**Indoor cargo delivery robot: product brief**

**Who and why**
- Hospitals, offices and hotels walk supplies from a store to many rooms. Staff should load the robot, pick a stop on its screen and walk away.
- It is a wheeled, self-driving carrier with a closed, lockable cargo body.

**Cargo**
- 100 kg in all: three crates of 400 × 300 × 170 mm, the upper two up to 20 kg each, and 10 kg of loose items on top.

**Driving**
- 1.2 m/s on level floors that are out of flat by up to 3 mm.
- Ramps of 1:12, up to 9 m long; door sills of 10 mm.
- At most 620 wide, 720 long and 1,220 mm high. It turns on the spot in a 900 mm corridor.
- 45 kg empty, so that two people can lift it.

**Power**
- 24 V; an 8-hour shift, a third of it moving.
- Recharges overnight (8 h) on our existing dock: two sprung contacts, 47 and 77 mm above the floor, 29.2 V, 5 A.

**Safety and use**
- Emergency stop to ISO 13850; laden, it stops from full speed within 0.7 m on the level.
- Holds on a ramp without power, yet one person can push it, laden, on the level with a flat battery (under 50 N).
- Screen and emergency stop between 800 and 1,200 mm above the floor.
- Dry, dusty indoor air; wiped down daily.

**Business**
- 200 a year.
- Production cost up to €5,000 each.
- We are a small robot builder: €50,000 for all tooling, and two fitters for final assembly.

The designer's answer:

**What the brief asks of the wheels**

I add up about 51 kg empty: frame and deck 12.5, wheel units 8.5, castors 2, battery 5.5, electronics 3, covers 3, column 3.5, cargo body 13. Laden that is 151 kg, or 1,480 N.

- Level, at 2% rolling drag: 30 N.
- 1:12 ramp: 123 N more.
- Starting at 0.5 m/s²: 76 N more, so 229 N in the worst case.
- A hand leaning on the screen: I take 200 N for the column's strength, though the empty robot would tip sooner.

**1. Turning in the corridor: driven axle in the middle**

Two wheels on the centre line turn the robot about its own middle. Its rounded corners, with their lamps, sweep 789 mm. With the axle 200 mm further back, the front corners would sweep about 1,130 mm. Four castors carry the ends.

**2. Grip both empty and laden: rockers**

Drive wheels pressed down by springs alone would need 229 N / 0.5 friction = 458 N. Empty, that leaves about 42 N on four castors, and the robot would wobble.

So the front castors are fixed, and on each side a rocker shares its load between the drive wheel, 130 mm ahead of the pivot, and the rear castor's wheel, 142 mm behind it. Grip grows with the cargo: about 312 N on each drive wheel laden and 135 N empty (estimates).

A small coil-over damper helps when empty. Its spring gives 15 mm × 4.3 N/mm = 65 N on a 102 mm lever, or 6.6 N m pressing the wheel down. The rocker swings 4° each way, between rubber stops.

**3. Drive: hub motors with brakes**

| At each wheel | N m |
|---|---|
| Level | 1.0 |
| 1:12 ramp | 5.3 |
| Starting on that ramp | 8.0 |
| Motor, rated / peak | 5 / 9 |

Only 97 mm lies between tyre and battery tub, too little for an inline geared motor with its mounting. A 140 mm hub motor needs no reducer and reaches 1.2 m/s at 164 rpm. Its 6003 bearings carry about 3.2 kN static, against 312 N, or about twice that over bumps.

Each motor has a spring-applied 8 N m brake. Together they hold 229 N at the tyres, against 123 N on the ramp. Two pull handles at the rear lift them by cable without current.

**4. A clear view for the lidar**

The lidar sits in a slot about 39 mm high across the front and round both corners. The front deck posts therefore stand behind the slot, and the 6.35 mm aluminium deck reaches forward over it to carry the column. The column's cables run back under the deck, above the scan.

**5. Frame: steel below, aluminium above**

The chassis pan is 2.66 mm steel with folded edges. Posts, forks and tapped plates are stitch-welded into one frame with it, and steel takes that cheaply. It costs mass. The deck, column and cargo frame are aluminium. The battery lies between the wheels, below the pan, and slides out at the rear.

**6. Three crates and a door**

A welded frame of 20.6 mm tube carries two shelves and the roof. The doorway is 357 mm wide. The lowest opening, between sill and shelf, is 220 mm high, and the floor is 414 mm deep between its rails. The door is a formed tray closed by a cemented liner, so that it doesn't twist. A reed switch bars driving while it is open.

**7. Covers within the tooling money**

An injection mould for a 650 × 550 mm cover would take much of the €50,000. The skirt, two base covers, top tray and door are thermoformed ABS instead, which asks for draft, round edges and routed openings. The cargo body's wall is flat 3 mm ABS, bent hot at four corners. Only the small screen housing halves, camera hood and light lenses are moulded, because they need bosses or close fits. Their tools have no slides.

**8. Screen and stop within reach**

A folded 160 × 40 mm column holds the screen's middle at 932 mm, leaning back 10°. The stop button's top is at about 1,057 mm. Its two contacts feed a safety relay, which orders a quick stop at once, and after 0.1 s cuts the motors and closes the brakes.

**9. Energy**

The pack holds 25.6 V × 25 Ah = 640 Wh. Standing, the robot draws about 40 W; moving, about 110 W. A third of the time moving, with converter losses, gives about 68 W. A chopper and resistor take braking energy that a full pack refuses. Nickel-plated copper strips in the rear hatch meet the dock.

**Bought**

Hub motors with brakes, dampers, castors, battery, lidar, camera, touch screen, computer, router, motor driver, safety relay, contactor, fuses, switches, release cables, hinges, lock, bushes and fasteners.

**Making**

- Pan, tub, forks, tray, shelves, floor and column: laser cut and folded, with bends of one sheet thickness or more.
- Castor seats, carriers, clamps and caps: laser cut plate, drilled, then tapped or countersunk.
- Suspension arms and lidar seat: milled, for their bores and parallel faces.
- Posts and rails: sawn tube. The holes that bolt the cargo frame down are drilled after welding, in a jig.
- Pivot pins: turned. Gaskets, pads and seals: cut from sheet.
- Circuit boards: etched and reflowed.

**Assembly and service**

1. Weld the steel frame in a jig and coat it.
2. Fit the rubber buffers and the front castors. Build each rocker with its motor and rear castor, pin it in its fork, and fit dampers and droop stops.
3. Fit lidar, speaker, resistor and the loaded electronics tray. Motor cables leave the hollow axles with slack and rise through grommets.
4. Slide in the battery; fit skirt, hatch, rear fittings and lower cover.
5. Build the column on the bench, with its cables in a rubber comb at the foot. Join it to deck and top cover, and bolt the deck on.
6. Build the cargo body, bolt it down, then fit floor and door.

Twelve screws free the cargo floor, and the electronics are changed from above. The battery comes out behind the hatch.

**Check against the brief**

- Size: met, 550 × 650 × 1,100 mm against 620 × 720 × 1,220, or up to 690 mm long with the rear edge; the rear handles lie inside the outline.
- Turning: met, 789 mm against 900, or about 850 mm with a rear edge 40 mm deep.
- Mass 45 kg: missed, about 51 kg. The steel frame and the cargo body are the places to save. At least 6 kg must go, plus the weight of the feet, lever and rear edge, by thinner sheet and, where that grows too weak, aluminium for steel; both have to be worked out.
- Crates: met; the tightest opening is 357 mm wide for 300 and 220 mm high for 170, and the floor 414 mm deep for 400.
- Load of 100 kg: to be tested.
- Speed: met; 1.2 m/s asks 164 rpm, and the motor's 150 W at 5 N m make 286 rpm.
- Ramp: to be tested. It asks 5.3 N m, 6% over the motor's rating, for 15 s at 0.6 m/s.
- Sill of 10 mm: missed from standstill. The front castors ask about 400 N and the motors push 257 N at peak. From 0.3 m/s it should cross; at a crawl it stalls. The controller therefore takes sills at 0.3 m/s, and backs off for a run if stopped on one; both have to be tested laden. If either fails, the front castors need larger wheels.
- Floor 3 mm out of flat: to be tested. Already at about 2 mm one front castor hangs in the air, and the lighter drive wheel keeps about 100 N.
- Shift of 8 h at 24 V: to be tested; 640 Wh / 68 W = 9.4 h.
- Dock: contact heights met, 62 ± 15 = 47 and 77 mm. Charging: 25 Ah / 5 A = 5 h plus the taper, to be tested. With 40 W of electronics left on it is about 25 / (5 − 1.6) = 7.4 h plus the taper, too close to 8 h; what may stay on at the dock has to be worked out.
- Stop within 0.7 m: to be tested, up to 0.62 m expected. If the driver has failed, a relay delay of 0.5 s would make it 1.1 m; the relay's 0.1 s makes it 1.1 − 1.2 × 0.4 = 0.62 m. The brakes make nearly all of every stop, so as much is to be expected with a sound driver too. Their torque and closing time decide it, so the test must be run laden on the brakes alone.
- ISO 13850: two channels and a monitored restart; to be assessed. The yellow background that it asks for behind the red button is missing on the white housing, and must be added.
- Holding on a ramp: met by rating, 229 N against 123 N.
- Pushing by hand: about 30 N, to be tested. On a ramp someone must hold the robot before the brakes are released. A release that is safe to let go is missed: twisted, the two pull handles keep the brakes off. One lever at hand height, which closes both brakes when let go, must replace them; its place and the run of its cables have to be worked out.
- Screen and stop height: met, the screen at about 863 to 1,000 mm and the stop's top at about 1,057, within 800 to 1,200.
- Dust and wiping: the seal under the cargo floor serves it, but the pan and the lower cover have openings; which of them need covers has to be worked out, and the result tested.
- Production cost and tooling: not costed; quotes for 200 a year are needed. Thermoformed covers, laser-cut sheet and gearless hub motors serve them.
- Two fitters: not shown; the assembly hours for each robot have to be added up.

Known weak spots:

- Empty, the robot tips forward at about 95 N on its top rim, and a rearward push of about 45 N rocks it back on its dampers. Anti-tip feet beyond the castors at both ends must catch it; their height, clear of sills and ramps, and their reach, inside the outline, have to be worked out for 45 kg, and tested.
- Heavy items belong low: with both the upper shelf and the top full, hard braking comes close to lifting the rear castors. A stop from 1.2 m/s on the brakes alone, with that load and nothing below it, must prove the front feet.
- There is no bumper and no obstacle sensor at the rear, so the controller backs at no more than 0.15 m/s. From there the brakes alone need 0.15 × 0.1 + 151 × 0.15² / (2 × 229) = 0.022 m, against 0.06 m from 0.3 m/s; to be tested. A pressure-sensitive edge, at most 40 mm deep for turning and clear of the dock, must trigger the quick stop. Its place, for which the dock must be measured, and its wiring have to be worked out.

Open points, not yet in the model that follows:

- Feet, brake lever, rear edge, yellow background, lighter frame and body: these hold up its release.

design.py (build123d, millimetres) builds the pieces and their assembly, and ends with product, the parts list, where each made piece names the folder of its shop programs. Its other words: bodies: what moves as one, the first standing still; joins: how the copies of a body hold; joints: a tree, each at 0 in the pose drawn; after: joints that move first; holds_by: the pair that keeps a setting, or hand, or load; stops: copies that meet at the end of a range; loops: pins that close a linkage; couples: gears, screws, belts and cables; rolls: how it runs on the floor; springs: their two ends; cables: drawn only; order: each copy with the way it comes from, and how far; show: about six seconds of the product at work; along: threaded on before the wire is fixed; carries: the load of its use; yearly: how many are made in a year; spec: the ratings, loads, sizes and flows of such a product; turn: leaves its place by turning; drives: what moves each axis; tools: tool points with their payload. Part 1 of 4:

FILE: design.py
"""Indoor cargo delivery robot: two braked hub wheels on sprung rockers, four castors, a screen column and a closed cargo body. Its front faces -y."""
import math
from functools import cache, partial

from build123d import *

WIDTH, LENGTH, HEIGHT = 550, 650, 1100
SIDES = (-1, 1)  # the robot's right, then its left
CORNERS = [(sx, sy) for sy in SIDES for sx in SIDES]  # the front pair first

# Stock thicknesses
THIN_T = 1.52
LIGHT_T = 1.9
HEAVY_T = 2.66
STIFF_T = 4.76
DECK_T = 6.35
PLATE_T = 7.94
BOARD_T, BOARD_CORNER, BOARD_HOLE = 1.6, 2, 3.2
FORMED_WALL, DRAWN_WALL = 2.8, 2.6  # the short, steep sides of a shallow tray come out thinner
MOULDED_WALL = 2.5
CLEAR = {3: 3.4, 4: 4.5, 5: 5.5, 6: 6.6, 8: 9}  # clearance holes
PITCH = {3: 0.5, 4: 0.7, 5: 0.8, 6: 1, 8: 1.25}
BOSS = {2.9: (2.3, 5.8), 4.2: (3.4, 8.6)}  # for tapping screws: pilot hole, and outside at the tip

# Chassis pan and battery tub
PAN_Z = 100
PAN_TOP = PAN_Z + HEAVY_T
PAN_W, PAN_L, PAN_CORNER, PAN_EDGE = 532, 632, 54, 0.4
PAN_FLAT = (PAN_W - 4 * HEAVY_T, PAN_L - 4 * HEAVY_T)  # between the bends
PAN_DROP, PAN_REAR_DROP, PAN_REAR_GAP, PAN_REAR_TAB = 22, 60, 208, 46
WHEEL_WELL, WHEEL_WELL_X, WHEEL_WELL_CORNER = (77, 152), 209.5, 8  # for a tyre and its brake
PAN_WINDOWS = [((0, -135), (210, 60)), ((0, 5), (180, 130)), ((0, 160), (180, 130))]  # all under the electronics tray
PAN_RIB, PAN_RIB_TOE = (46, 30), 4
GROMMET_HOLE, VENT = 32, 3  # the plugs pass the first; the second lets air out of a tube as it is welded shut
MOTOR_GROMMETS, MOTOR_CABLE_X = [(s * 119, 62) for s in SIDES], 111
PACK_SOCKET_AT, STRIP_SOCKET_AT = (72, 272), (-72, 272)  # flush with the pan's underside, so that the battery slides out under them
PACK_SOCKET, STRIP_SOCKET, SOCKET_H, SOCKET_EAR, SOCKET_FLANGE = (24, 12), (14, 9), 14, 5, 2
PAN_SOCKETS = [(PACK_SOCKET_AT, PACK_SOCKET), (STRIP_SOCKET_AT, STRIP_SOCKET)]
SOCKET_SCREWS = [(x + s * (size[0] / 2 + SOCKET_EAR), y) for (x, y), size in PAN_SOCKETS for s in SIDES]
PAN_PLUG_IN, PAN_PLUG_OUT = 7, 12
TUB_W, TUB_Z, TUB_FRONT, TUB_WALL, TUB_T = 201, 30, -95.2, 55, 1.21
TUB_FLOOR = TUB_Z + TUB_T
TUB_WINDOW, TUB_WINDOWS = (96, 36, 10), (-25, 95, 215)

# Castors: plate 77 x 67 with M8 at 61.5 x 51.5, wheel 75 x 25
CASTOR_X, CASTOR_Y = 200, 242
CASTORS = [(sx * CASTOR_X, sy * CASTOR_Y) for sx, sy in CORNERS]
CASTOR_PLATE, CASTOR_BOLTS = (77, 67), (61.5, 51.5)
CASTOR_WHEEL, CASTOR_TREAD, CASTOR_TRAIL, CASTOR_HUB, CASTOR_AXLE = 75, 25, 30, 32, 8
CASTOR_T, CASTOR_RACE, CASTOR_RACE_H = 2.5, 50, 9
CASTOR_SEAT, SEAT_TONGUE, SEAT_PLAY = (82, 72), 45, 0.1  # a front deck post stands in each seat's tongue
SEAT_CORNER, SEAT_WINDOW, SEAT_WINDOW_Y = 8, (64, 40), 8
CASTOR_HOLES = [(x + sx * CASTOR_BOLTS[0] / 2, y + sy * CASTOR_BOLTS[1] / 2) for x, y in CASTORS for sx, sy in CORNERS]

# Hub motors
TRACK, TYRE_D, TYRE_W = 440, 140, 45
AXLE_Z = TYRE_D / 2
AXLE_D, AXLE_FLATS, AXLE_BORE, AXLE_COLLAR = 17, 14, 8.5, 21
AXLE_SHOULDER, AXLE_END = 31.5, 84  # from the tyre's middle plane
RIM_D, ROTOR_BORE, MAGNET_BORE, STATOR_D, STACK = 118, 108, 96, 95, 20
POLES, TEETH = 20, 18
MAGNET_T, TOOTH_W = 2, 6  # the magnets lie in a steel ring; the stator is a stack of insulated 0.35 electrical steel
COIL_ENDS = ((27, 8.6), (43.5, 14))  # radius and width: a coil widens with its slots
HUB_BEARING_D, HUB_BEARING_W, HUB_BEARINGS = 35, 10, (-19, 15)  # 6003-2RS
BRAKE_D, BRAKE_L, BRAKE_BOSS, BRAKE_COIL, BRAKE_GAP = 90, 13.5, (30, 3.5), (58, 79, 7), 0.2
BRAKE_PLATE, BRAKE_DISC, BRAKE_ARMATURE = (56, 2), (76, 3), (42, 3)  # bore, outside and bore; then thickness
BRAKE_SPACER, BRAKE_SPACER_R, BRAKE_FLATS = 5, 42, 39
BRAKE_DISC_Z = AXLE_SHOULDER - BRAKE_GAP - BRAKE_ARMATURE[1] - BRAKE_DISC[1]
LEVER_R, LEVER_HUB, LEVER_ROOT, LEVER_TIP, LEVER_T = 78, 48, 16, 10, 2.8  # the hand release turns on the magnet's boss
CABLE_STOP, CABLE_STOP_Y, CABLE_SOCKET = (12, 3), 36, (8, 18)
LEVER_X = TRACK / 2 - AXLE_SHOULDER - BRAKE_L + BRAKE_BOSS[1] - CABLE_STOP[1] / 2

# Suspension: the front castors are fixed, and on each side a rocker shares the load between the drive wheel and the rear castor
ARM_W, ARM_REACH, ARM_NOSE, ARM_TAIL = 38, 130, 64, 228
ARM_X = TRACK / 2 - AXLE_SHOULDER - BRAKE_L - ARM_W / 2
ARM_TOP, ARM_BOTTOM, ARM_TAIL_TOP, ARM_CORNER = 12, -16, -0.7, 4
ARM_RELIEF = 20  # at 45 degrees under the nose, where the castor's wheel swings by
RISER_FROM, RISER_TOP = 28, PAN_Z - AXLE_Z
CARRIER_T, CARRIER_CORNER, CARRIER_HOLE, CARRIER_HOLE_IN, CARRIER_WAY = 12.7, ARM_CORNER, 30, 12, 6
CARRIER_CASTOR = (CASTOR_X - ARM_X, ARM_REACH - CASTOR_Y)  # from the pivot
CARRIER_SCREWS, CARRIER_THREAD = [(sx * 10, sy * 10 - (ARM_NOSE + RISER_FROM) / 2) for sx, sy in CORNERS], 16
ARM_SEAT = AXLE_FLATS / 2 - 0.3  # the clamp bears on the axle's flat, and clears the arm
ARM_SEAT_FROM, ARM_TAIL_FROM = ARM_REACH - 26, ARM_REACH + 28
ARM_POCKET, ARM_POCKET_Y, ARM_POCKET_FLOOR, BUSH_LEAD = (26, 44, 7), 42, -11, 0.7
AXLE_SLOT = AXLE_D + 0.1
CLAMP, CLAMP_SCREWS = (38, 50), (20, 32)
BUSH_BORE, BUSH_OD, BUSH_L, BUSH_FLANGE, BUSH_WALL = 12, 14, 12, 20, 1  # sold oversize for a 14 H7 bore, and drawn as pressed in
SHIM_D, SHIM_T = 18, 0.5  # DIN 988, picked to leave the arm 0.2 of end play in its folded fork
FORK_T, FORK_L, FORK_DROP = 3.42, 36, 43
FORK_W = ARM_W + 2 * (BUSH_WALL + SHIM_T + FORK_T) + 0.2
PIN_D, PIN_HEAD, PIN_HEAD_H = BUSH_BORE - 0.03, 15.5, 3
PIN_LAND, PIN_LAND_L, PIN_RAMP = BUSH_BORE + 0.05, 2.8, 0.5  # knurled, and pressed into the outer cheek, so that the bushes turn and not the pin; the knurl is drawn plain
CLIP_GROOVE, CLIP_SLOT = 11.5, 1.1  # DIN 471, 12 x 1
PIN_GRIP, PIN_L, PIN_LEAD = FORK_W + 0.6, FORK_W + 4.4, 0.8
DROOP_Y, DROOP_HOLE, SLEEVE_WAY = 178, 8.4, 18  # from the pivot
SLEEVE_D, SLEEVE_WALL, DROOP_WASHER = 12.7, 2, (8.4, 24, 2)
DROOP_PAD_T, DROOP_PAD_GRIP = 4, 0.4
BUFFER_Y, BUFFER_D, BUFFER_TIP, BUFFER_H, BUFFER_SEAT = 217, 20, 17, 15, 4.2
DROOP = 4  # degrees: the drive wheel sinks 9 as the rear castor rises 10
BUMP = math.degrees(math.atan((PAN_Z - BUFFER_H - AXLE_Z - ARM_TAIL_TOP) / (BUFFER_Y + BUFFER_TIP / 2 - 1)))
DROOP_Z = AXLE_Z - (DROOP_Y + DROOP_WASHER[1] / 2) * math.tan(math.radians(DROOP)) + ARM_BOTTOM / math.cos(math.radians(DROOP)) - DROOP_PAD_T  # the washer's face
DROOP_BOLTS, BUFFERS = ([(s * ARM_X, ARM_REACH - y) for s in SIDES] for y in (DROOP_Y, BUFFER_Y))
SLEEVE_L = PAN_Z - DROOP_Z

# A coil-over damper stands on each arm ahead of its pivot, leans back to the deck post, and presses the drive wheel down; it is drawn at mid-stroke
DAMPER_L, DAMPER_STROKE, DAMPER_LEAN = 110, 20, 50
DAMPER_EYE, DAMPER_NECK, DAMPER_ROD, DAMPER_TUBE, DAMPER_PISTON, DAMPER_SEAT = (6.05, 14, 9.8), 8, 5, (15, 48), (12, 4), (24, 2)
SPRING_WIRE, SPRING_D, SPRING_Z, SPRING_FITTED, SPRING_FREE = 2.2, 19, 24, 70, 85  # 4.3 N/mm: it presses with 65 N
PISTON_Z = SPRING_Z + SPRING_FITTED - (DAMPER_TUBE[1] + DAMPER_PISTON[1]) / 2
SHOULDER_D, SHOULDER_L, SHOULDER_THREAD, SHOULDER_NECK, SHOULDER_HEAD = 6, 10, (5, 9.5), (3.86, 2.4), (10, 4.5, 3)  # ISO 7379
DAMPER_FOOT, DAMPER_FOOT_EYE, DAMPER_FOOT_SCREWS, DAMPER_FOOT_THREAD, DAMPER_FOOT_WAY = (12.7, 34, 57.15), 50, 24, 14, 6
DAMPER_LUG_D, DAMPER_LUG_L, DAMPER_LUG_THREAD = 15.875, 19, 11

# Base covers
BASE_CORNER, COVER_DRAFT, COVER_EDGE = 80, 1, 5
SKIRT_Z, SKIRT_TOP = 25, PAN_TOP + FORMED_WALL
SKIRT_OPENING, SKIRT_NOTCH = (492, 594, 30), (112, 311)
COVER_HOLE, STANDOFF_WAY = 5, 9  # the covers' M4 holes leave room for shrinkage and warmth; the standoffs pass through the skirt and stand on the pan
SIDE_FIXINGS, END_FIXINGS = 254, (150, 304)
SKIRT_SCREWS = [(s * x, y) for x, y in ((END_FIXINGS[0], -END_FIXINGS[1]), (SIDE_FIXINGS, -100), (SIDE_FIXINGS, 100)) for s in SIDES]
FITTING_SCREWS = [(s * END_FIXINGS[0], END_FIXINGS[1]) for s in SIDES]
SHORT_STANDOFF, LONG_STANDOFF = 45, 85
SHORT_STANDOFFS = [(s * SIDE_FIXINGS, -234) for s in SIDES]
LONG_STANDOFFS = [(s * SIDE_FIXINGS, y) for y in (-150, 210) for s in SIDES]
LOWER_W, LOWER_L, LOWER_CORNER = WIDTH - 3, LENGTH - 3, BASE_CORNER - 1.5
SLOT_FLOOR = PAN_TOP + SHORT_STANDOFF + FORMED_WALL
LOWER_TOP = PAN_TOP + LONG_STANDOFF + FORMED_WALL
SLOT_BACK, SLOT_DRAFT, SLOT_BLEND = -214, 3, 8
LOWER_OPENING, LOWER_OPENING_Y = (480, 482, 20), 55
CEILING_T, CEILING_REAR, CEILING_GAP = 3, -186, 1
COVER_Z, COVER_TOP, COVER_TOP_EDGE = 189, 243, 7
COVER_OPENING = (404, 500, 5)
COVER_SCREWS = [(s * 244, y) for y in (-120, 35, 190) for s in SIDES]  # inside the cargo body

# Corner lights
LIGHT_Z = 215
LENS_L, LENS_H, LENS_T = 94, 19, 1.5
LIGHT_CENTRES = [(sx * (WIDTH / 2 - BASE_CORNER), sy * (LENGTH / 2 - BASE_CORNER)) for sx, sy in CORNERS]
LIGHT_RADIUS = BASE_CORNER - (LIGHT_Z - COVER_Z) * math.tan(math.radians(COVER_DRAFT))
LIGHT_WINDOW_H, LIGHT_WINDOW_ARC, LIGHT_WINDOW_END = 12, 24, 20
LIGHT_WINDOW_RADIUS = LIGHT_RADIUS + 0.8 - LIGHT_WINDOW_END / 2
LIGHT_BOARD, LIGHT_BOARD_AT, LIGHT_SCREWS = (68, 18), 65, 48

# Deck and its posts
DECK_TOP = COVER_TOP - FORMED_WALL
DECK_Z = DECK_TOP - DECK_T
DECK, DECK_Y = (512, 604, 70), -10
DECK_OPENING = (308, 378, 30)  # under the cargo floor: the electronics are serviced through it
DECK_WINDOWS = [(229, 112, (30, 120)), (229, -42, (30, 120)), (229, -180, (30, 80)), (180, -272, (70, 44))]  # on each side, under the top cover
POST_X, DECK_POST_Y = 190, (-168, ARM_REACH)  # under the cargo frame's side rails: just behind the lidar's slot, and over the rockers' pivots
DECK_POSTS = [(s * POST_X, y) for y in DECK_POST_Y for s in SIDES]
DECK_POST, DECK_POST_WALL, DECK_POST_CORNER = 25.4, 3, 4
DECK_POST_L = DECK_Z - PLATE_T - PAN_TOP
CAP_W, CAP_END, CAP_BOLT, CAP_SCREWS = 30, 16, 40, (0, 60)  # each cap reaches back from its post
BODY_BOLTS = [(x, y + CAP_BOLT) for x, y in DECK_POSTS]
DECK_SCREWS = [(x, y + dy) for x, y in DECK_POSTS for dy in CAP_SCREWS]
DAMPER_X = POST_X - DECK_POST / 2 - DAMPER_LUG_L - SHOULDER_L / 2  # inboard of the lug on the post, the foot on the arm and the brake's cable
DAMPER_FOOT_X = DAMPER_X + SHOULDER_L / 2 + DAMPER_FOOT[0] / 2
DAMPER_FOOT_Y = DAMPER_L * math.sin(math.radians(DAMPER_LEAN))  # from the pivot, over which the upper eye stands

# Lidar, antenna and speaker
LIDAR_Y, LIDAR_BODY, LIDAR_BODY_H, LIDAR_HEAD, LIDAR_H, LIDAR_SCREWS = -280, 56, 31, 52, 75, 44
LIDAR_SEAT, LIDAR_SEAT_H, LIDAR_SEAT_SCREWS, LIDAR_SEAT_BORE = (100, 56, 5), 10, (80, 36), (6.5, 4)
LIDAR_Z, LIDAR_HOLE = PAN_TOP + LIDAR_SEAT_H, LIDAR_HEAD + 4
ANTENNA_AT, ANTENNA_D, ANTENNA_H, ANTENNA_HOLE = (-114, -251), 9, 168, 6.5  # SMA bulkhead
SPEAKER_AT, SPEAKER_W, SPEAKER_CUT, SPEAKER_SCREWS, SPEAKER_DEEP = (-76, -212), 52, 48, 42, 32

# Battery, hatch and rear fittings
BATTERY, BATTERY_REAR, BATTERY_SCREWS, BATTERY_SCREW_Z = (192, 330, 64), 240, 70, 34
BATTERY_PAD, BATTERY_GLAND, BATTERY_GLAND_Z = (150, 40, 6), (38, 12, 10), 28
BRACKET_W, BRACKET_H, BRACKET_FOOT, BRACKET_LIP, BRACKET_BOLT_Y, BRACKET_BOLT_WAY = 100, 48, 46, 18, 24, 12
BRACKET_BOLTS = [(s * BATTERY_SCREWS / 2, BATTERY_REAR + BRACKET_BOLT_Y) for s in SIDES]
HATCH, HATCH_T, HATCH_Z = (252, 72, 3), 8.6, 62
HATCH_SCREWS = [(s * 115, y) for y in (-22, 14) for s in SIDES]  # off centre, so that the hatch can't be fitted with its poles reversed
HATCH_WAY = (HATCH[0] + 2, HATCH_Z + HATCH[1] / 2 + 1 - SKIRT_Z)
HATCH_BORE, HATCH_RECESS, HATCH_RECESS_DEPTH = (8.5, 3), (130, 56, 8), 4
STRIP, STRIP_PITCH, STRIP_STUDS = (80, 12), 30, 56
FITTING_PLATE, FITTING_FOOT, FITTING_Y, FITTING_Z, SWITCH_X, SOCKET_X = (420, 78), 20, 293, 148, 110, -110
SWITCH_BARREL, SOCKET_BARREL, DOCK_EYE_HOLE = (30, 28), (16, 15), 18.5  # thread and flats
HAND_HOLE, DOCK_EYE_WINDOW = 70, 25  # in the lower cover, behind which the fittings lie back
SWITCH_DEEP, SWITCH_POLES, SOCKET_DEEP, DOCK_EYE_DEEP = 48, 14, 18, 36
RELEASE_X, RELEASE_HOLE, RELEASE_BARREL, RELEASE_DEEP = 180, 56, (16, 15), 38  # a pull handle for each brake
RELEASE_ROD, RELEASE_END, RELEASE_TRAVEL, RELEASE_BAR, RELEASE_BAR_Z = 6, -30, 14, (8, 34), 18
RELEASE_WIRE, RELEASE_SHEATH, RELEASE_BOW = 1.5, 5, (150, 150)  # each cable bows in round its deck post, and so follows the rocker
LEVER_SWING = math.degrees(RELEASE_TRAVEL / LEVER_R)

# Electronics. Ports are x and y on their unit
TRAY, TRAY_Y, TRAY_LIP, TRAY_LIFT, TRAY_NOTCH = (266, 424), 42, 12, 10, 36
TRAY_Z = PAN_TOP + TRAY_LIFT
TRAY_TOP = TRAY_Z + LIGHT_T
TRAY_STANDOFFS = [(s * 125, y) for y in (-150, 15, 222) for s in SIDES]
PLUG_L = 10
COMPUTER, COMPUTER_AT, COMPUTER_SCREWS, COMPUTER_PORT_Z = (144, 110, 45), (-44, -85), (120, 86), 24
COMPUTER_PORTS = {"speaker": -60, "power": -42, "controller": -22, "lidar": 0, "camera": 24, "router": 52}
ROUTER, ROUTER_AT, ROUTER_SCREWS, ROUTER_PORT_Z = (76, 70, 28), (80, -105), 50, 18
ROUTER_PORTS = {"computer": -28, "screen": -8, "power": 11, "antenna": 28}
DRIVER, DRIVER_AT, DRIVER_SCREWS, DRIVER_PORT_Z = (150, 97, 31), (0, 32), (130, 76), 19
DRIVER_PORTS = {"minus": (40, 38), "plus": (54, 38), "chopper plus": (26, 38), "chopper minus": (12, 38), "can": (-4, 38), "enable": (-20, 38)}
SAFETY, SAFETY_AT, SAFETY_SCREWS = (96, 44, 50), (82, -43), 82
SAFETY_PORTS = {"board": (-24, 10), "driver": (-8, 10), "contactor": (16, 10), "start": (-16, -10), "stop": (0, -10)}
CHOPPER, CHOPPER_AT, CHOPPER_SCREWS, CHOPPER_PORTS = (36, 56, 26), (99, 13), 42, {"plus": (-9, 7), "minus": (-9, -7), "resistor": (9, 0)}
RESISTOR, RESISTOR_AT, RESISTOR_SCREWS, RESISTOR_BODY = (65, 47.5, 24), (96, -204), (35, 37), 27  # on the steel pan, which takes its heat
CONTACTOR, CONTACTOR_AT, CONTACTOR_SCREWS = (64, 44, 44), (30, 218), 36
CONTACTOR_PORTS = {"in": (20, 12), "board": (4, 12), "out": (20, -12), "coil": (-18, -12)}
FUSE, FUSE_AT, FUSE_SCREWS, FUSE_PORTS = (30, 56, 26), (92, 212), 18, {"in": (0, 18), "out": (7, -18), "charge": (-7, -18)}
BRANCH, BRANCH_AT, BRANCH_PORTS = (30, 52, 26), (-101, 222), {"live": (7, 17), "supply": (7, -17), "pack": (-7, 17), "charge": (-7, -17)}
BLOCK, BLOCK_AT, BLOCK_SCREWS, BLOCK_PORTS = (76, 24, 26), (-42, 220), 62, {"battery": (19.5, 0), "driver": (6.5, 0), "board": (-6.5, 0), "charge": (-19.5, 0)}
UNIT_WELL, UNIT_BASE = 9, 3  # each unit is screwed down from above
BOARD_LIFT = 8 - LIGHT_T
BOARD_Z = TRAY_TOP + BOARD_LIFT
POWER_BOARD, POWER_BOARD_AT = (136, 96), (-60, 143)
POWER_BOARD_HOLES = [(x, s * 43) for s in SIDES for x in (-63, 0, 63)]
POWER_PORTS = {"charge": (-47, 41), "strips": (-32, 41), "socket": (-16, 41), "supply": (21, 41), "link": (61, 0),
               "computer": (-50, -42), "lidar": (-38, -42), "screen": (-26, -42), "router": (-14, -42), "safety": (44, -42)}
CONTROLLER, CONTROLLER_AT = (88, 66), (74, 130)
CONTROLLER_HOLES = [(sx * 39.5, sy * 28.5) for sx, sy in CORNERS]
CONTROLLER_PORTS = {"link": (-38, 0), "can": (-22, -27), "computer": (-4, -27), "dock": (38, 0), "door": (38, 14), "battery": (38, -14), "lights": [(-21, 27), (-7, 27), (7, 27), (21, 27)]}

# Column
COLUMN_W, COLUMN_D, COLUMN_Y, COLUMN_BEND = 160, 40, -268, 5
COLUMN_FRONT, COLUMN_REAR = COLUMN_Y - COLUMN_D / 2, COLUMN_Y + COLUMN_D / 2
FOOT, FOOT_Y, FOOT_EDGE = (200, 76, 8), -278, 3
PACKER, PACKER_Y, PACKER_T, PACKER_PLAY = (184, 64, 6), -276, 3.04, 1.5  # the foot is bolted to the deck through this, and clears the top cover
FOOT_Z = DECK_TOP + PACKER_T
FOOT_TOP = FOOT_Z + PLATE_T
FOOT_BOLTS, FOOT_SLOT, PACKER_SLOT = [(sx * 62, COLUMN_Y + sy * 8) for sx, sy in CORNERS], (76, 20), (70, 14)
COMB_T, COMB_SQUEEZE, COMB_GRIP, COMB_SLIT = 6, 0.8, 0.5, 1.2  # the rubber comb in the foot's slot relieves the column's cables
CAMERA_CABLE_X, BUTTON_CABLE_X, SIGNAL_D, DATA_D = -29, 20, 4, 4.5
COLUMN_TOP_FRONT, COLUMN_TOP_REAR = 824.5, 820
COLUMN_OPENING, COLUMN_NUT_X, COLUMN_BACK_W, DRIVER_WAY = 92, 56, 140, 10
BACK_COVER_Z, BACK_COVER_SCREWS = (257, 717), (275, 488, 701)
MOUNT_Z, MOUNT_SCREWS, VESA, VESA_Z = (718, 926), (734, 786), 75, 875  # VESA 75

# Camera and hood
HOOD, HOOD_DEPTH, HOOD_Z, HOOD_WALL, HOOD_EDGE, HOOD_SCREWS = (156, 34, 5), 30, 806, 2, 3, 124
EYE, EYE_Z, PANE, PANE_T = (80, 13), 802, (94, 17), 1.5
CAMERA, CAMERA_TILT, CAMERA_SCREWS, CAMERA_PLUG_X = (90, 17, 23), 15, 30, -34
CAMERA_NOTCH, CAMERA_BEND_Z, CAMERA_TAB, CAMERA_UP = 98, 796, (48, 22), 13
CAMERA_BRACKET, CAMERA_EAR = (140, 18), (18, 18)

# Screen housing: x across, y up the screen, z toward the reader, from the middle of its face
HEAD, HEAD_DEPTH, HEAD_LEAN, HEAD_DRAFT, HEAD_EDGE = (295, 205, 38), 50, 10, 1.5, 6
HEAD_Y, HEAD_Z = -299, 932
BEZEL_DEPTH, LIP, LIP_H, LIP_PLAY = 8, 1.1, 2, 0.25
SCREEN, PANEL, PANEL_T, GASKET_T = (220, 139), (235, 153), 6, 2
GASKET_FREE = 3  # squeezed by a third
PANEL_BACK = MOULDED_WALL + GASKET_T + PANEL_T
PANEL_BOX, PANEL_PORTS = (130, 90, 12), (-10, 10)
PANEL_PORT_Y = -PANEL_BOX[1] / 2
PANEL_PLAY, PANEL_RIB, PANEL_RIB_H = 0.5, 1.5, 4.5
PANEL_CLAMP, PANEL_CLAMPS = (20, 12), [(sx * 124, sy * 45) for sx, sy in CORNERS]
HEAD_SCREWS, HEAD_BOSS, WELL_D = [(s * x, y) for x, y in ((127, -82), (133, 0), (127, 82)) for s in SIDES], 12, 7
NECK_W, NECK_CORNER, NECK_EDGE, NECK_ROOT, NECK_HOLE, NECK_HOLE_X = 160, 9, 5, 2, 20, 15
BUTTON_X, BUTTON_BACK, STOP_HOLE, START_HOLE = 75, 28, 16.27, 22.5  # IEC 60947-5-1: 16.2 +0.2, by a 41/64 drill, and 22.3 +0.4
STOP_LUG, STOP_LUG_X = 2, 10.5  # it keeps the stop button from turning as it is released
STOP_D, STOP_RISE, START_D, START_RISE, BUTTON_DEEP, BUTTON_TRAVEL = 31, 30, 29, 14, 36, 4
BUTTON_RIB, BUTTON_RIBS = (1.6, 18, 37), 38  # a pair beside each button takes a palm's blow into the back wall

# Cargo body
BODY_D, BODY_Y, BODY_CORNER, SHELL_T = 505, 25.5, 75, 3
BODY_REAR = BODY_Y + BODY_D / 2
RIM_W, RIM_EDGE, RIM_DRAFT, RECESS, RECESS_DRAFT = 33, 8, 1.5, 25, 3
ROOF_Z = HEIGHT - RECESS - FORMED_WALL  # the top tray meets the shell in a seam here
SHELL_Z = (COVER_TOP + 1, ROOF_Z - 0.8)
TOP_SCREWS = [(sx * 215, sy * 185) for sx, sy in CORNERS]
POST, POST_WALL, POST_CORNER, RIVET_HEAD = 20.637, 1.5, 2, 1
POST_L = ROOF_Z - THIN_T - DECK_TOP
POST_Y = BODY_D / 2 - SHELL_T - RIVET_HEAD - POST / 2
POSTS = [(sx * POST_X, BODY_Y + sy * POST_Y) for sx, sy in CORNERS]
FRAME_W, FRAME_D = 2 * POST_X - POST, 2 * POST_Y - POST  # between the posts
RAIL_LEVELS, RAIL_WAY = (DECK_TOP + POST / 2, DECK_TOP + POST_L - POST / 2), 11
SHELF_W, SHELF_CORNER, SHELF_DROP, SHELF_SCREW, SHELVES = 542, 50, 24, 14, (505, 770)
ROOF_CORNER, ROOF_WINDOW, ROOF_WEB = 68, (150, 180, 20), 36
FLOOR, FLOOR_LIP, FLOOR_PITCH = (340, 410, 6), (390, 30), (108, 131)
FLOOR_SCREWS = [((i - 1.5) * FLOOR_PITCH[0], (k - 1.5) * FLOOR_PITCH[1]) for i in range(4) for k in range(4) if i in (0, 3) or k in (0, 3)]
SEAL_FREE, SEAL_T = 1.5, 1.3  # the rubber under the floor's edge
FLOOR_Z = DECK_TOP + SEAL_T
ACCESS_HOLE, ACCESS_PLUG = 12, (15.5, 1.5, 9.5)  # behind the column, a driver reaches the screen mount's and the hood's screws from the cargo bay
ACCESS = [(s * x, z) for x, z in (*[(COLUMN_NUT_X, z) for z in MOUNT_SCREWS], (HOOD_SCREWS / 2, HOOD_Z)) for s in SIDES]

# Rear door
DOORWAY = 357
DOOR, DOOR_Z, DOOR_DRAFT = (351, 820, 12), 658, 2.5
BUMPER_X, BUMPER_D, BUMPER_H = 172, 10, 3
LINER_T, LINER_NUT_WAY, LINER_LOCK_WAY, GLUE_LINE = 2, 13, 32, 0.15
DOOR_DEPTH = SHELL_T + 2 * RIVET_HEAD + POST - BUMPER_H - LINER_T - GLUE_LINE
HINGE, HINGE_T, HINGE_BARREL, HINGE_PIN, HINGE_SPLIT, HINGE_SCREWS, HINGES = 40, 5, 11, 5, 24.8, 25, (320, 996)
HINGE_X = POST_X - HINGE_SCREWS / 2
HINGE_HOLES = [z + s * HINGE_SCREWS / 2 for z in HINGES for s in SIDES]
SHELL_HOLES = sorted([*HINGE_HOLES, DOOR_Z])
DOOR_SWING = 180 + 2 * math.degrees(math.atan((HINGE_BARREL / 2 - HINGE_T) / (HINGE / 2)))
LOCK_D, LOCK_FLATS, LOCK_L, LOCK_CAM, LOCK_Z = 19, 16, 25, 40, DOOR_Z
LOCK_ROOT, LOCK_SQUARE, LOCK_CAM_T = -LOCK_L - 0.2, 7, 2
LOCK_X = -(FRAME_W / 2 - LOCK_CAM + 8)
REED_AT, REED_D, REED_L, REED_HOLE = (-140, 265), 12, 22, 12.5  # in the deck, under the door's free corner
MAGNET, MAGNET_UP = (15, 5, 10), 6.5  # glued inside the door's liner, with one pole down

# Standard fasteners: head diameter, head height and key size
BUTTON_HEAD = {3: (5.7, 1.65, 2), 4: (7.6, 2.2, 2.5), 5: (9.5, 2.75, 3), 6: (10.5, 3.3, 4), 8: (14, 4.4, 5)}
CAP_HEAD = {3: (5.5, 3, 2.5), 4: (7, 4, 3), 6: (10, 6, 5), 8: (13, 8, 6)}
SUNK_HEAD = {4: (8.96, 2.48, 2.5), 5: (11.2, 3.1, 3), 6: (13.44, 3.72, 4)}
PAN_HEAD = {2.9: (5.5, 2.4), 4.2: (8, 3.5)}
LOCK_NUT = {4: (7, 3.2, 5), 8: (13, 6.8, 9.2)}  # across flats, hexagon's height, whole height
CLINCH = {3: (4.2, 6.3, 1.5), 4: (5.4, 7.9, 2), 6: (8.7, 11, 4)}  # shank, body, body's height
RIVET_NUT = {4: (6, 9, 11, 4.5, 4.7), 5: (7, 10, 13, 5.5, 5.6)}  # hole, head, length, thread's length, neck
THIN_NUT = (7, 2.2)  # M4: across flats, height
STANDOFF_D = 4.2
CATCH = 0.8  # of the collars that keep plungers and knobs in their bodies

UP = (Align.CENTER, Align.CENTER, Align.MIN)
DOWN = (Align.CENTER, Align.CENTER, Align.MAX)
X, Y, Z = Vector(1, 0, 0), Vector(0, 1, 0), Vector(0, 0, 1)


def tan(degrees):
    return math.tan(math.radians(degrees))


def grid(size, at=(0, 0)):
    return [(at[0] + sx * size[0] / 2, at[1] + sy * size[1] / 2) for sx, sy in CORNERS]


def facing(point, way, across=None):
    """A place at point whose z runs along way."""
    return Plane(point, x_dir=across or (Y if abs(Vector(way).X) > 0.99 else X), z_dir=way).location


HEAD_AT = Pos(0, HEAD_Y, HEAD_Z) * Rot(90 - HEAD_LEAN, 0, 0)
HEAD_SEAM = Plane.XY.offset(-BEZEL_DEPTH).rotated((0, 180, 0))  # between bezel and back, looking rearward
NECK_PLANE = Plane(HEAD_AT.inverse() * facing((0, COLUMN_REAR, VESA_Z), Y))  # the upright rear face of the screen housing
DOOR_AT = facing((0, BODY_REAR - DOOR_DEPTH, DOOR_Z), Y, -X)
HOOD_AT = facing((0, COLUMN_FRONT, HOOD_Z), -Y)
CAMERA_BRACKET_AT = facing((0, COLUMN_FRONT + HEAVY_T + THIN_T, CAMERA_BEND_Z), -Y)
CAMERA_SEAT = Pos(0, 0, 2 * THIN_T) * Rot(CAMERA_TILT, 0, 0) * Pos(0, CAMERA_UP, -THIN_T)  # on the bracket's tab
STOP_AT, START_AT = (Pos(s * BUTTON_X, HEAD[1] / 2 - (BUTTON_BACK - BEZEL_DEPTH) * tan(HEAD_DRAFT), -BUTTON_BACK) * Rot(-90 - HEAD_DRAFT, 0, 0) for s in (1, -1))
NECK_HOLES = [Pos(s * NECK_HOLE_X, (HEAD_DEPTH - BEZEL_DEPTH) * tan(HEAD_DRAFT) - HEAD[1] / 2, -HEAD_DEPTH) * Rot(90 + HEAD_DRAFT, 0, 0) for s in SIDES]
SWITCH_AT, SOCKET_AT, DOCK_EYE_AT = (facing((x, FITTING_Y, FITTING_Z), Y) for x in (SWITCH_X, SOCKET_X, 0))
RELEASES_AT = [facing((s * RELEASE_X, FITTING_Y, FITTING_Z), Y) for s in SIDES]
LIGHTS_AT = [facing((x, y, LIGHT_Z), (sx, sy, 0), (-sy, sx, 0)) for (x, y), (sx, sy) in zip(LIGHT_CENTRES, CORNERS)]


# ---------------------------------------------------------------- shared features
def flange(root, outward, way, length, leg, t, radius=None, angle=90):
    """A bend and the flat leg after it. root is the middle of the sheet's edge, on the outside of the bend, which turns from outward toward way."""
    radius = radius or t
    with BuildPart() as bent:
        with BuildSketch(Plane(root, x_dir=outward, z_dir=outward.cross(way))):
            with BuildLine():
                outer = CenterArc((0, radius + t), radius + t, -90, angle)
                inner = CenterArc((0, radius + t), radius, -90, angle)
                run = (outer % 1) * leg
                Line(outer @ 0, inner @ 0)
                Polyline(outer @ 1, outer @ 1 + run, inner @ 1 + run, inner @ 1)
            make_face()
        extrude(amount=length / 2, both=True)
    return bent.part


def drafted(width, length, corner, height, draft, edge, inset=0, below=0):
    """A rounded block on z = 0 that leans in by draft, with a round top edge. inset gives the room inside a wall, and below carries it on downward."""
    out = below * tan(draft) - inset
    with BuildPart() as block:
        with BuildSketch(Plane.XY.offset(-below)):
            RectangleRounded(width + 2 * out, length + 2 * out, corner + out)
        extrude(amount=height - inset + below, taper=draft)
        fillet(block.edges().group_by(Axis.Z)[-1], edge - inset)
    return block.part


def turned(*outline):
    """A solid of revolution about z from (radius, z) corners."""
    with BuildPart() as solid:
        with BuildSketch(Plane.XZ):
            with BuildLine():
                Polyline(*outline, close=True)
            make_face()
        revolve(axis=Axis.Z)
    return solid.part


def ring(bore, outside, z0, z1):
    return turned((bore / 2, z0), (outside / 2, z0), (outside / 2, z1), (bore / 2, z1))


def blind_thread(d, depth):
    """A tapped hole under z = 0. Its drill goes four pitches deeper."""
    core, floor = (d - PITCH[d]) / 2, -depth - 4 * PITCH[d]
    return turned((0, 0), (d / 2, 0), (d / 2, -depth), (core, -depth), (core, floor), (0, floor - 0.6 * core))


def screw_boss(screw, height, depth):
    """It stands on its tip at z = 0. Boss and pilot hole have 0.6 degrees of draft."""
    (pilot, outside), draft = BOSS[screw], tan(0.6)
    mouth = pilot / 2 + 4 * draft
    return turned((mouth, 0), (outside / 2, 0), (outside / 2 + height * draft, height), (0, height), (0, depth), (mouth - depth * draft, depth))


def flatted(d, flats, play=0):
    with BuildSketch() as section:
        Circle((d + play) / 2)
        Rectangle(2 * d, flats + play, mode=Mode.INTERSECT)
    return section.sketch


def square_tube(size, wall, corner, length):
    with BuildPart() as tube:
        with BuildSketch():
            RectangleRounded(size, size, corner)
            RectangleRounded(size - 2 * wall, size - 2 * wall, corner - wall, mode=Mode.SUBTRACT)
        extrude(amount=length)
    return tube.part


# ---------------------------------------------------------------- welded frame
def wheel_well(side):
    """Behind the axle it widens inward, where the damper's foot rises through the pan."""
    inner, outer, end = WHEEL_WELL_X - WHEEL_WELL[0] / 2, WHEEL_WELL_X + WHEEL_WELL[0] / 2, WHEEL_WELL[1] / 2
    x, y = DAMPER_FOOT_X - DAMPER_FOOT[0] / 2 - DAMPER_FOOT_WAY, ARM_REACH - DAMPER_FOOT_Y - DAMPER_FOOT[1] / 2 - DAMPER_FOOT_WAY
    corners = [(inner, -end), (outer, -end), (outer, end), (x, end), (x, y), (inner, y)]
    with BuildSketch() as well:
        Polygon(*[(side * u, v) for u, v in corners][::side], align=None)
        fillet(well.vertices(), WHEEL_WELL_CORNER)
    return well.sketch


def make_chassis_pan():
    w, l = PAN_FLAT
    rear = w / 2 - PAN_CORNER - PAN_REAR_GAP / 2
    with BuildPart() as pan:
        with BuildSketch():
            RectangleRounded(w, l, PAN_CORNER)
            for s in SIDES:
                add(wheel_well(s), mode=Mode.SUBTRACT)
            for at, size in PAN_WINDOWS:
                with Locations(at):
                    RectangleRounded(*size, 20, mode=Mode.SUBTRACT)
            for s in SIDES:
                with Locations(Pos(s * ARM_X, ARM_REACH) * Rot(0, 0, 180)):
                    add(carrier_outline(-s, CARRIER_WAY), mode=Mode.SUBTRACT)
            for at, size in PAN_SOCKETS:
                with Locations(at):
                    RectangleRounded(size[0] + 0.4, size[1] + 0.4, 1, mode=Mode.SUBTRACT)
            for d, spots in ((CLEAR[8], CASTOR_HOLES[:8]), (SPEAKER_CUT, [SPEAKER_AT]), (BRACKET_BOLT_WAY, BRACKET_BOLTS), (VENT, DECK_POSTS), (GROMMET_HOLE, MOTOR_GROMMETS), (DROOP_HOLE, DROOP_BOLTS),
                             (3, SOCKET_SCREWS), (CLINCH[3][0], grid((SPEAKER_SCREWS, SPEAKER_SCREWS), SPEAKER_AT)), (CLINCH[4][0], pan_nuts() + BUFFERS)):
                with Locations(*spots):
                    Circle(d / 2, mode=Mode.SUBTRACT)
        extrude(amount=HEAVY_T)
        add(flange((0, -l / 2, HEAVY_T), -Y, -Z, w - 2 * PAN_CORNER, PAN_DROP - 2 * HEAVY_T, HEAVY_T))
        for s in SIDES:
            add(flange((s * w / 2, 0, HEAVY_T), X * s, -Z, l - 2 * PAN_CORNER, PAN_DROP - 2 * HEAVY_T, HEAVY_T))
            add(flange((s * (PAN_REAR_GAP + rear) / 2, l / 2, HEAVY_T), Y, -Z, rear, PAN_REAR_DROP - HEAVY_T, HEAVY_T))  # the battery passes between these two
        with BuildSketch(Plane.XZ.offset(-PAN_L / 2)):
            with Locations(*[(s * (PAN_REAR_GAP / 2 + PAN_REAR_TAB + rear / 2), HEAVY_T - PAN_DROP) for s in SIDES]):
                RectangleRounded(rear, PAN_REAR_DROP, 6, align=(Align.CENTER, Align.MAX))
        extrude(amount=HEAVY_T, mode=Mode.SUBTRACT)  # room for the rear castors' wheels as they rise
        with Locations(*[facing((x, PAN_L / 2, HATCH_Z - y - PAN_Z), Y) for x, y in HATCH_SCREWS]):
            Cylinder(CLINCH[4][0] / 2, 4 * HEAVY_T, mode=Mode.SUBTRACT)
    return pan.part


def pan_nuts():
    """Clinch nuts under the pan, for what is screwed to it from above."""
    return SKIRT_SCREWS + FITTING_SCREWS + SHORT_STANDOFFS + LONG_STANDOFFS + TRAY_STANDOFFS + grid(LIDAR_SEAT_SCREWS, (0, LIDAR_Y)) + grid(RESISTOR_SCREWS, RESISTOR_AT)


def make_pan_rib():
    """It stands on the pan over a pivot fork and ties it to the deck post, against the wheel's side forces. The origin lies in the corner between the two."""
    (reach, height), toe = PAN_RIB, PAN_RIB_TOE
    with BuildPart() as rib:
        with BuildSketch():
            Polygon((0, 0), (reach, 0), (reach, toe), (toe, height), (0, height), align=None)
        extrude(amount=STIFF_T)
    return rib.part


def make_battery_tub():
    w, front, rear = TUB_W - 4 * TUB_T, TUB_FRONT + 2 * TUB_T, PAN_L / 2 - 1
    with BuildPart() as tub:
        with BuildSketch():
            with Locations((0, front)):
                Rectangle(w, rear - front, align=(Align.CENTER, Align.MIN))
            with Locations(*BRACKET_BOLTS):
                Circle(CLINCH[6][0] / 2, mode=Mode.SUBTRACT)
        extrude(amount=TUB_T)
        add(flange((0, front, 0), -Y, Z, w - 8, TUB_WALL - 2 * TUB_T, TUB_T))
        for s in SIDES:
            add(flange((s * w / 2, (front + rear) / 2 - 1, 0), X * s, Z, rear - front - 10, PAN_Z - TUB_Z - 2 * TUB_T, TUB_T))
        with BuildSketch(Plane.YZ):
            with Locations(*[(y, (PAN_Z - TUB_Z) / 2) for y in TUB_WINDOWS]):
                RectangleRounded(*TUB_WINDOW)
        extrude(amount=TUB_W, both=True, mode=Mode.SUBTRACT)
    return tub.part


def make_castor_seat():
    """The origin lies on a front castor's swivel axis. On the robot's right it is turned over."""
    (x, y), (w, l), tip = (POST_X - CASTOR_X, CASTOR_Y + DECK_POST_Y[0]), (CASTOR_SEAT[0] / 2, CASTOR_SEAT[1] / 2), SEAT_TONGUE / 2
    with BuildPart() as seat:
        with BuildSketch() as outline:
            Polygon((-w, -l), (w, -l), (w, l), (x + tip, y + tip), (x - tip, y + tip), (-w, l), align=None)
            fillet(outline.vertices(), SEAT_CORNER)
            with Locations((x, y)):
                RectangleRounded(DECK_POST + 2 * SEAT_PLAY, DECK_POST + 2 * SEAT_PLAY, DECK_POST_CORNER, mode=Mode.SUBTRACT)
            with Locations((0, SEAT_WINDOW_Y)):
                SlotOverall(*SEAT_WINDOW, rotation=90, mode=Mode.SUBTRACT)
        extrude(amount=PLATE_T)
        with Locations(*grid(CASTOR_BOLTS)):
            Hole(4)  # M8
    return seat.part


def make_deck_post():
    return square_tube(DECK_POST, DECK_POST_WALL, DECK_POST_CORNER, DECK_POST_L)


def make_post_cap():
    """The origin lies on the post's axis."""
    with BuildPart() as cap:
        with BuildSketch():
            with Locations((0, -CAP_END)):
                RectangleRounded(CAP_W, 1.5 * CAP_END + CAP_SCREWS[1], 6, align=(Align.CENTER, Align.MIN))
        extrude(amount=PLATE_T)
        with Locations((0, CAP_BOLT)):
            Hole(3)  # M6 for the cargo body
        with Locations(*[(0, y) for y in CAP_SCREWS]):
            Hole(2.5)  # M5 for the deck
    return cap.part

def make_damper_lug():
    """A boss for the damper's upper eye. Its end at z = 0 is welded to the inner face of a rear deck post."""
    with BuildPart() as lug:
        with BuildSketch():
            Circle(DAMPER_LUG_D / 2)
        extrude(amount=DAMPER_LUG_L)
        with Locations((0, 0, DAMPER_LUG_L)):
            add(blind_thread(5, DAMPER_LUG_THREAD), mode=Mode.SUBTRACT)
    return lug.part


def make_pivot_fork():
    with BuildPart() as fork:
        Box(FORK_W - 4 * FORK_T, FORK_L, FORK_T, align=DOWN)
        for s in SIDES:
            add(flange((s * (FORK_W / 2 - 2 * FORK_T), 0, 0), X * s, -Z, FORK_L, FORK_DROP - 2 * FORK_T, FORK_T))
        fillet(fork.edges().filter_by(Axis.X).group_by(Axis.Z)[0], 12)
        with Locations(facing((0, 0, AXLE_Z - PAN_Z), X)):
            Cylinder(BUSH_BORE / 2, 2 * FORK_W, mode=Mode.SUBTRACT)  # 12 H7, reamed in line
    return fork.part


def deck_threads():
    return COVER_SCREWS + [(x, BODY_Y + y) for x, y in FLOOR_SCREWS]


def make_deck():
    with BuildPart() as deck:
        with BuildSketch():
            with Locations((0, DECK_Y)):
                RectangleRounded(*DECK)
            with Locations((0, BODY_Y)):
                RectangleRounded(*DECK_OPENING, mode=Mode.SUBTRACT)
            with Locations((0, COLUMN_Y)):
                SlotOverall(*FOOT_SLOT, mode=Mode.SUBTRACT)
            for x, y, size in DECK_WINDOWS:
                with Locations((-x, y), (x, y)):
                    RectangleRounded(*size, 10, mode=Mode.SUBTRACT)
            for d, spots in ((CLEAR[6], BODY_BOLTS + FOOT_BOLTS), (20, [ANTENNA_AT]), (REED_HOLE, [REED_AT]), (4, deck_threads())):
                with Locations(*spots):
                    Circle(d / 2, mode=Mode.SUBTRACT)
        extrude(amount=DECK_T)
        with Locations(*[(x, y, DECK_T) for x, y in DECK_SCREWS]):
            CounterSinkHole(CLEAR[5] / 2, SUNK_HEAD[5][0] / 2, counter_sink_angle=90)
    return deck.part


# ---------------------------------------------------------------- suspension
def damper_foot_holes():
    """The foot takes the outboard pair, so that one arm serves either side."""
    return grid((2 * (DAMPER_FOOT_X - ARM_X), DAMPER_FOOT_SCREWS), (0, DAMPER_FOOT_Y))


def make_suspension_arm():
    """The origin lies on the pivot's axis; the drive wheel lies at +y, and the castor's carrier is screwed on the riser at -y. In the robot +y points forward."""
    with BuildPart() as arm:
        with BuildSketch(Plane.XY.offset(ARM_BOTTOM)):
            with Locations((0, (ARM_TAIL - ARM_NOSE) / 2)):
                RectangleRounded(ARM_W, ARM_TAIL + ARM_NOSE, ARM_CORNER)
        extrude(amount=RISER_TOP - ARM_BOTTOM)
        for start, level in ((-RISER_FROM, ARM_TOP), (ARM_SEAT_FROM, ARM_SEAT), (ARM_TAIL_FROM, ARM_TAIL_TOP)):
            with Locations((0, start, level)):
                Box(2 * ARM_W, 2 * ARM_TAIL, ARM_W, align=(Align.CENTER, Align.MIN, Align.MIN), mode=Mode.SUBTRACT)
        with BuildSketch(Plane.YZ):
            Polygon((-ARM_NOSE, ARM_BOTTOM), (ARM_RELIEF - ARM_NOSE, ARM_BOTTOM), (-ARM_NOSE, ARM_BOTTOM + ARM_RELIEF), align=None)
        extrude(amount=ARM_W, both=True, mode=Mode.SUBTRACT)
        with Locations((0, ARM_REACH, -AXLE_FLATS / 2)):
            Box(2 * ARM_W, AXLE_SLOT, ARM_W, align=UP, mode=Mode.SUBTRACT)  # the axle's lower flat lies here
        with BuildSketch(Plane.XY.offset(ARM_POCKET_FLOOR)):
            with Locations((0, ARM_POCKET_Y)):
                RectangleRounded(*ARM_POCKET)
        extrude(amount=ARM_W, mode=Mode.SUBTRACT)
        with Locations((0, DROOP_Y)):
            Hole(SLEEVE_WAY / 2)
        with Locations(*damper_foot_holes()):
            Hole(CLEAR[5] / 2)
        with Locations(*[(x, y, RISER_TOP) for x, y in CARRIER_SCREWS]):
            add(blind_thread(6, CARRIER_THREAD), mode=Mode.SUBTRACT)
        with Locations(*grid(CLAMP_SCREWS, (0, ARM_REACH))):
            Hole(3)  # M6
        with Locations(facing((0, 0, 0), X)):
            r, end = BUSH_OD / 2, ARM_W / 2  # 14 H7, with a lead-in for each bush
            add(turned((0, -end), (r + BUSH_LEAD, -end), (r, BUSH_LEAD - end), (r, end - BUSH_LEAD), (r + BUSH_LEAD, end), (0, end)), mode=Mode.SUBTRACT)
    return arm.part


def carrier_outline(side=1, grow=0):
    """From the arm's riser out to the rear castor's plate."""
    (x, y), (w, l), neck = CARRIER_CASTOR, (CASTOR_SEAT[0] / 2, CASTOR_SEAT[1] / 2), ARM_W / 2
    corners = [(-neck, -RISER_FROM), (-neck, -ARM_NOSE), (x - w, y - l), (x + w, y - l), (x + w, y + l), (neck, -RISER_FROM)]
    with BuildSketch() as outline:
        Polygon(*[(side * u, v) for u, v in corners][::side], align=None)
        fillet(outline.vertices(), CARRIER_CORNER)
        if grow:
            offset(amount=grow)
    return outline.sketch


def make_castor_carrier():
    """The origin lies over the pivot. On the robot's left it is turned over."""
    with BuildPart() as carrier:
        with BuildSketch():
            add(carrier_outline())
            with Locations((CARRIER_CASTOR[0] - CARRIER_HOLE_IN, CARRIER_CASTOR[1])):
                Circle(CARRIER_HOLE / 2, mode=Mode.SUBTRACT)
        extrude(amount=CARRIER_T)
        with Locations(*CARRIER_SCREWS):
            Hole(CLEAR[6] / 2)
        with Locations(*grid(CASTOR_BOLTS, CARRIER_CASTOR)):
            Hole(4)  # M8
    return carrier.part


def make_damper_foot():
    """It is screwed on the arm's back from below, and holds the damper's lower eye above the pan."""
    with BuildPart() as foot:
        Box(*DAMPER_FOOT, align=UP)
        with Locations(*[facing((x, y, 0), -Z) for x, y in pair((0, 0), 0, DAMPER_FOOT_SCREWS)]):
            add(blind_thread(5, DAMPER_FOOT_THREAD), mode=Mode.SUBTRACT)
        with Locations(facing((0, 0, DAMPER_FOOT_EYE), X)):
            Hole(2.5)  # M5
    return foot.part


def make_axle_clamp():
    with BuildPart() as clamp:
        with BuildSketch():
            RectangleRounded(*CLAMP, ARM_CORNER)
        extrude(amount=PLATE_T)
        with Locations(*[(x, y, PLATE_T) for x, y in grid(CLAMP_SCREWS)]):
            CounterSinkHole(CLEAR[6] / 2, SUNK_HEAD[6][0] / 2, counter_sink_angle=90)
    return clamp.part


def make_pivot_pin():
    """The head's underside lies on z = 0, and the shank points up."""
    r, head, groove = PIN_D / 2, PIN_HEAD / 2, CLIP_GROOVE / 2
    return turned((0, -PIN_HEAD_H), (head, -PIN_HEAD_H), (head, 0), (PIN_LAND / 2, 0), (PIN_LAND / 2, PIN_LAND_L), (r, PIN_LAND_L + PIN_RAMP),
                  (r, PIN_GRIP), (groove, PIN_GRIP), (groove, PIN_GRIP + CLIP_SLOT), (r, PIN_GRIP + CLIP_SLOT), (r, PIN_L - PIN_LEAD), (r - PIN_LEAD, PIN_L), (0, PIN_L))


def make_droop_sleeve():
    return ring(SLEEVE_D - 2 * SLEEVE_WALL, SLEEVE_D, 0, SLEEVE_L)


def make_droop_pad():
    """It is stretched over the sleeve, and lies on the washer."""
    with BuildPart() as pad:
        with BuildSketch():
            Circle(DROOP_WASHER[1] / 2)
            Circle((SLEEVE_D - DROOP_PAD_GRIP) / 2, mode=Mode.SUBTRACT)
        extrude(amount=DROOP_PAD_T)
    return pad.part


# ---------------------------------------------------------------- base covers
def skirt_form(inset=0, below=0):
    return drafted(WIDTH, LENGTH, BASE_CORNER, SKIRT_TOP - SKIRT_Z, COVER_DRAFT, COVER_EDGE, inset, below)


def skirt_opening():
    with BuildSketch() as opening:
        RectangleRounded(*SKIRT_OPENING)
        Rectangle(*SKIRT_NOTCH, align=(Align.CENTER, Align.MAX))  # room for the lidar's seat
        fillet(opening.vertices().group_by(Axis.Y)[0], 5)
    return opening.sketch


def skirt_holes():
    return [(COVER_HOLE, SKIRT_SCREWS + FITTING_SCREWS), (STANDOFF_WAY, SHORT_STANDOFFS + LONG_STANDOFFS)]


def make_skirt():
    with BuildPart() as skirt:
        add(skirt_form())
        add(skirt_form(FORMED_WALL, 1), mode=Mode.SUBTRACT)
        with BuildSketch(Plane.XY.offset(SKIRT_TOP - SKIRT_Z)):
            add(skirt_opening())
            for d, spots in skirt_holes():
                with Locations(*spots):
                    Circle(d / 2)
        extrude(amount=-2 * FORMED_WALL, mode=Mode.SUBTRACT)
        with Locations((0, LENGTH / 2, 0)):
            Box(HATCH_WAY[0], 16, HATCH_WAY[1], align=UP, mode=Mode.SUBTRACT)  # for the battery hatch
    return skirt.part


def lower_cover_form(inset=0, below=0):
    """Low in front, where its top is the floor of the lidar slot, and high behind."""
    low, high, out = SLOT_FLOOR - SKIRT_TOP - inset, LOWER_TOP - SKIRT_TOP - inset, below * tan(COVER_DRAFT) - inset
    with BuildPart() as form:
        with BuildSketch(Plane.XY.offset(-below)):
            RectangleRounded(LOWER_W + 2 * out, LOWER_L + 2 * out, LOWER_CORNER + out)
        extrude(amount=high + below + 5, taper=COVER_DRAFT)
        with BuildSketch(Plane.YZ) as side:
            foot = SLOT_BACK + inset
            with BuildLine():
                Polyline((-LENGTH, -below - 5), (-LENGTH, low), (foot, low), (foot + (high - low) * tan(SLOT_DRAFT), high), (LENGTH, high), (LENGTH, -below - 5), close=True)
            make_face()
            step = side.vertices().filter_by_position(Axis.X, -LENGTH / 2, 0).sort_by(Axis.Y)
            fillet(step[0], SLOT_BLEND + inset)
            fillet(side.vertices().filter_by_position(Axis.X, -LENGTH / 2, 0).sort_by(Axis.Y)[-1], SLOT_BLEND - inset)
        extrude(amount=WIDTH, both=True, mode=Mode.INTERSECT)
        fillet([e for e in form.edges() if e.bounding_box().min.Z > low - 0.1 and (abs(e.center().X) > 1 or abs(e.center().Y) > LENGTH / 2 - 20)], COVER_EDGE - inset)
    return form.part


def fitting_holes():
    """Through these a hand reaches the main switch, the socket and the brake releases, and the dock sensor looks out."""
    holes = [(SWITCH_X, HAND_HOLE), (SOCKET_X, HAND_HOLE), (0, DOCK_EYE_WINDOW), *[(s * RELEASE_X, RELEASE_HOLE) for s in SIDES]]
    return [(facing((x, LOWER_L / 2, FITTING_Z - SKIRT_TOP), Y), d) for x, d in holes]


def make_lower_cover():
    with BuildPart() as cover:
        add(lower_cover_form())
        add(lower_cover_form(FORMED_WALL, 1), mode=Mode.SUBTRACT)
        with BuildSketch():
            with Locations((0, LOWER_OPENING_Y)):
                RectangleRounded(*LOWER_OPENING)
            with Locations((0, LIDAR_Y)):
                Circle(LIDAR_HOLE / 2)
            with Locations(*SHORT_STANDOFFS, *LONG_STANDOFFS):
                Circle(COVER_HOLE / 2)
        extrude(amount=LOWER_TOP, mode=Mode.SUBTRACT)
        for place, d in fitting_holes():
            with Locations(place):
                Cylinder(d / 2, 4 * FORMED_WALL, mode=Mode.SUBTRACT)
    return cover.part


def make_slot_ceiling():
    inset = FORMED_WALL + CEILING_GAP
    with BuildPart() as ceiling:
        with BuildSketch():
            RectangleRounded(WIDTH - 2 * inset, LENGTH - 2 * inset, BASE_CORNER - inset)
            with Locations((0, CEILING_REAR)):
                Rectangle(WIDTH, LENGTH, align=(Align.CENTER, Align.MIN), mode=Mode.SUBTRACT)
            with Locations(*SHORT_STANDOFFS):
                Circle(DRIVER_WAY / 2, mode=Mode.SUBTRACT)  # the screws in the slot's floor and their driver pass here
        extrude(amount=CEILING_T)
    return ceiling.part


def top_cover_form(inset=0, below=0):
    return drafted(WIDTH, LENGTH, BASE_CORNER, COVER_TOP - COVER_Z, COVER_DRAFT, COVER_TOP_EDGE, inset, below)


def top_cover_holes():
    return [(COVER_HOLE, COVER_SCREWS), (ANTENNA_HOLE, [ANTENNA_AT])]


def packer_way():
    return (PACKER[0] + 2 * PACKER_PLAY, PACKER[1] + 2 * PACKER_PLAY, PACKER[2] + PACKER_PLAY)


def make_top_cover():
    with BuildPart() as cover:
        add(top_cover_form())
        add(top_cover_form(FORMED_WALL, 1), mode=Mode.SUBTRACT)
        with BuildSketch():
            with Locations((0, BODY_Y)):
                RectangleRounded(*COVER_OPENING)  # the cargo body stands on the deck, not on the cover
            with Locations((0, PACKER_Y)):
                RectangleRounded(*packer_way())
            for d, spots in top_cover_holes():
                with Locations(*spots):
                    Circle(d / 2)
        extrude(amount=COVER_TOP, mode=Mode.SUBTRACT)
        with BuildSketch(Plane.XY.offset(LIGHT_Z - COVER_Z)):  # windows behind the lenses
            for centre, (sx, sy) in zip(LIGHT_CENTRES, CORNERS):
                middle = math.degrees(math.atan2(sy, sx))
                SlotArc(CenterArc(centre, LIGHT_WINDOW_RADIUS, middle - LIGHT_WINDOW_ARC, 2 * LIGHT_WINDOW_ARC), LIGHT_WINDOW_END)
        extrude(amount=LIGHT_WINDOW_H / 2, both=True, mode=Mode.SUBTRACT)
    return cover.part


def cover_corner(proud=0):
    """The top cover's corner as a cone about y, through the origin of a light."""
    r, lean = LIGHT_RADIUS + proud, 2 * LENS_H * tan(COVER_DRAFT)
    with BuildPart() as corner:
        Cone(r + lean, r - lean, 4 * LENS_H, rotation=(-90, 0, 0))
    return corner.part


def make_light_lens():
    """The origin is the centre of the cover's corner; z points out through the lens."""
    with BuildPart() as lens:
        with BuildSketch(Plane.XY.offset(LIGHT_RADIUS / 2)):
            SlotOverall(LENS_L, LENS_H)
        extrude(amount=LIGHT_RADIUS)
        add(cover_corner(), mode=Mode.SUBTRACT)
        with Locations(*[(s * LIGHT_SCREWS / 2, 0, LIGHT_BOARD_AT) for s in SIDES]):
            add(screw_boss(2.9, 20, 9.5))
        add(cover_corner(LENS_T), mode=Mode.INTERSECT)
    return lens.part
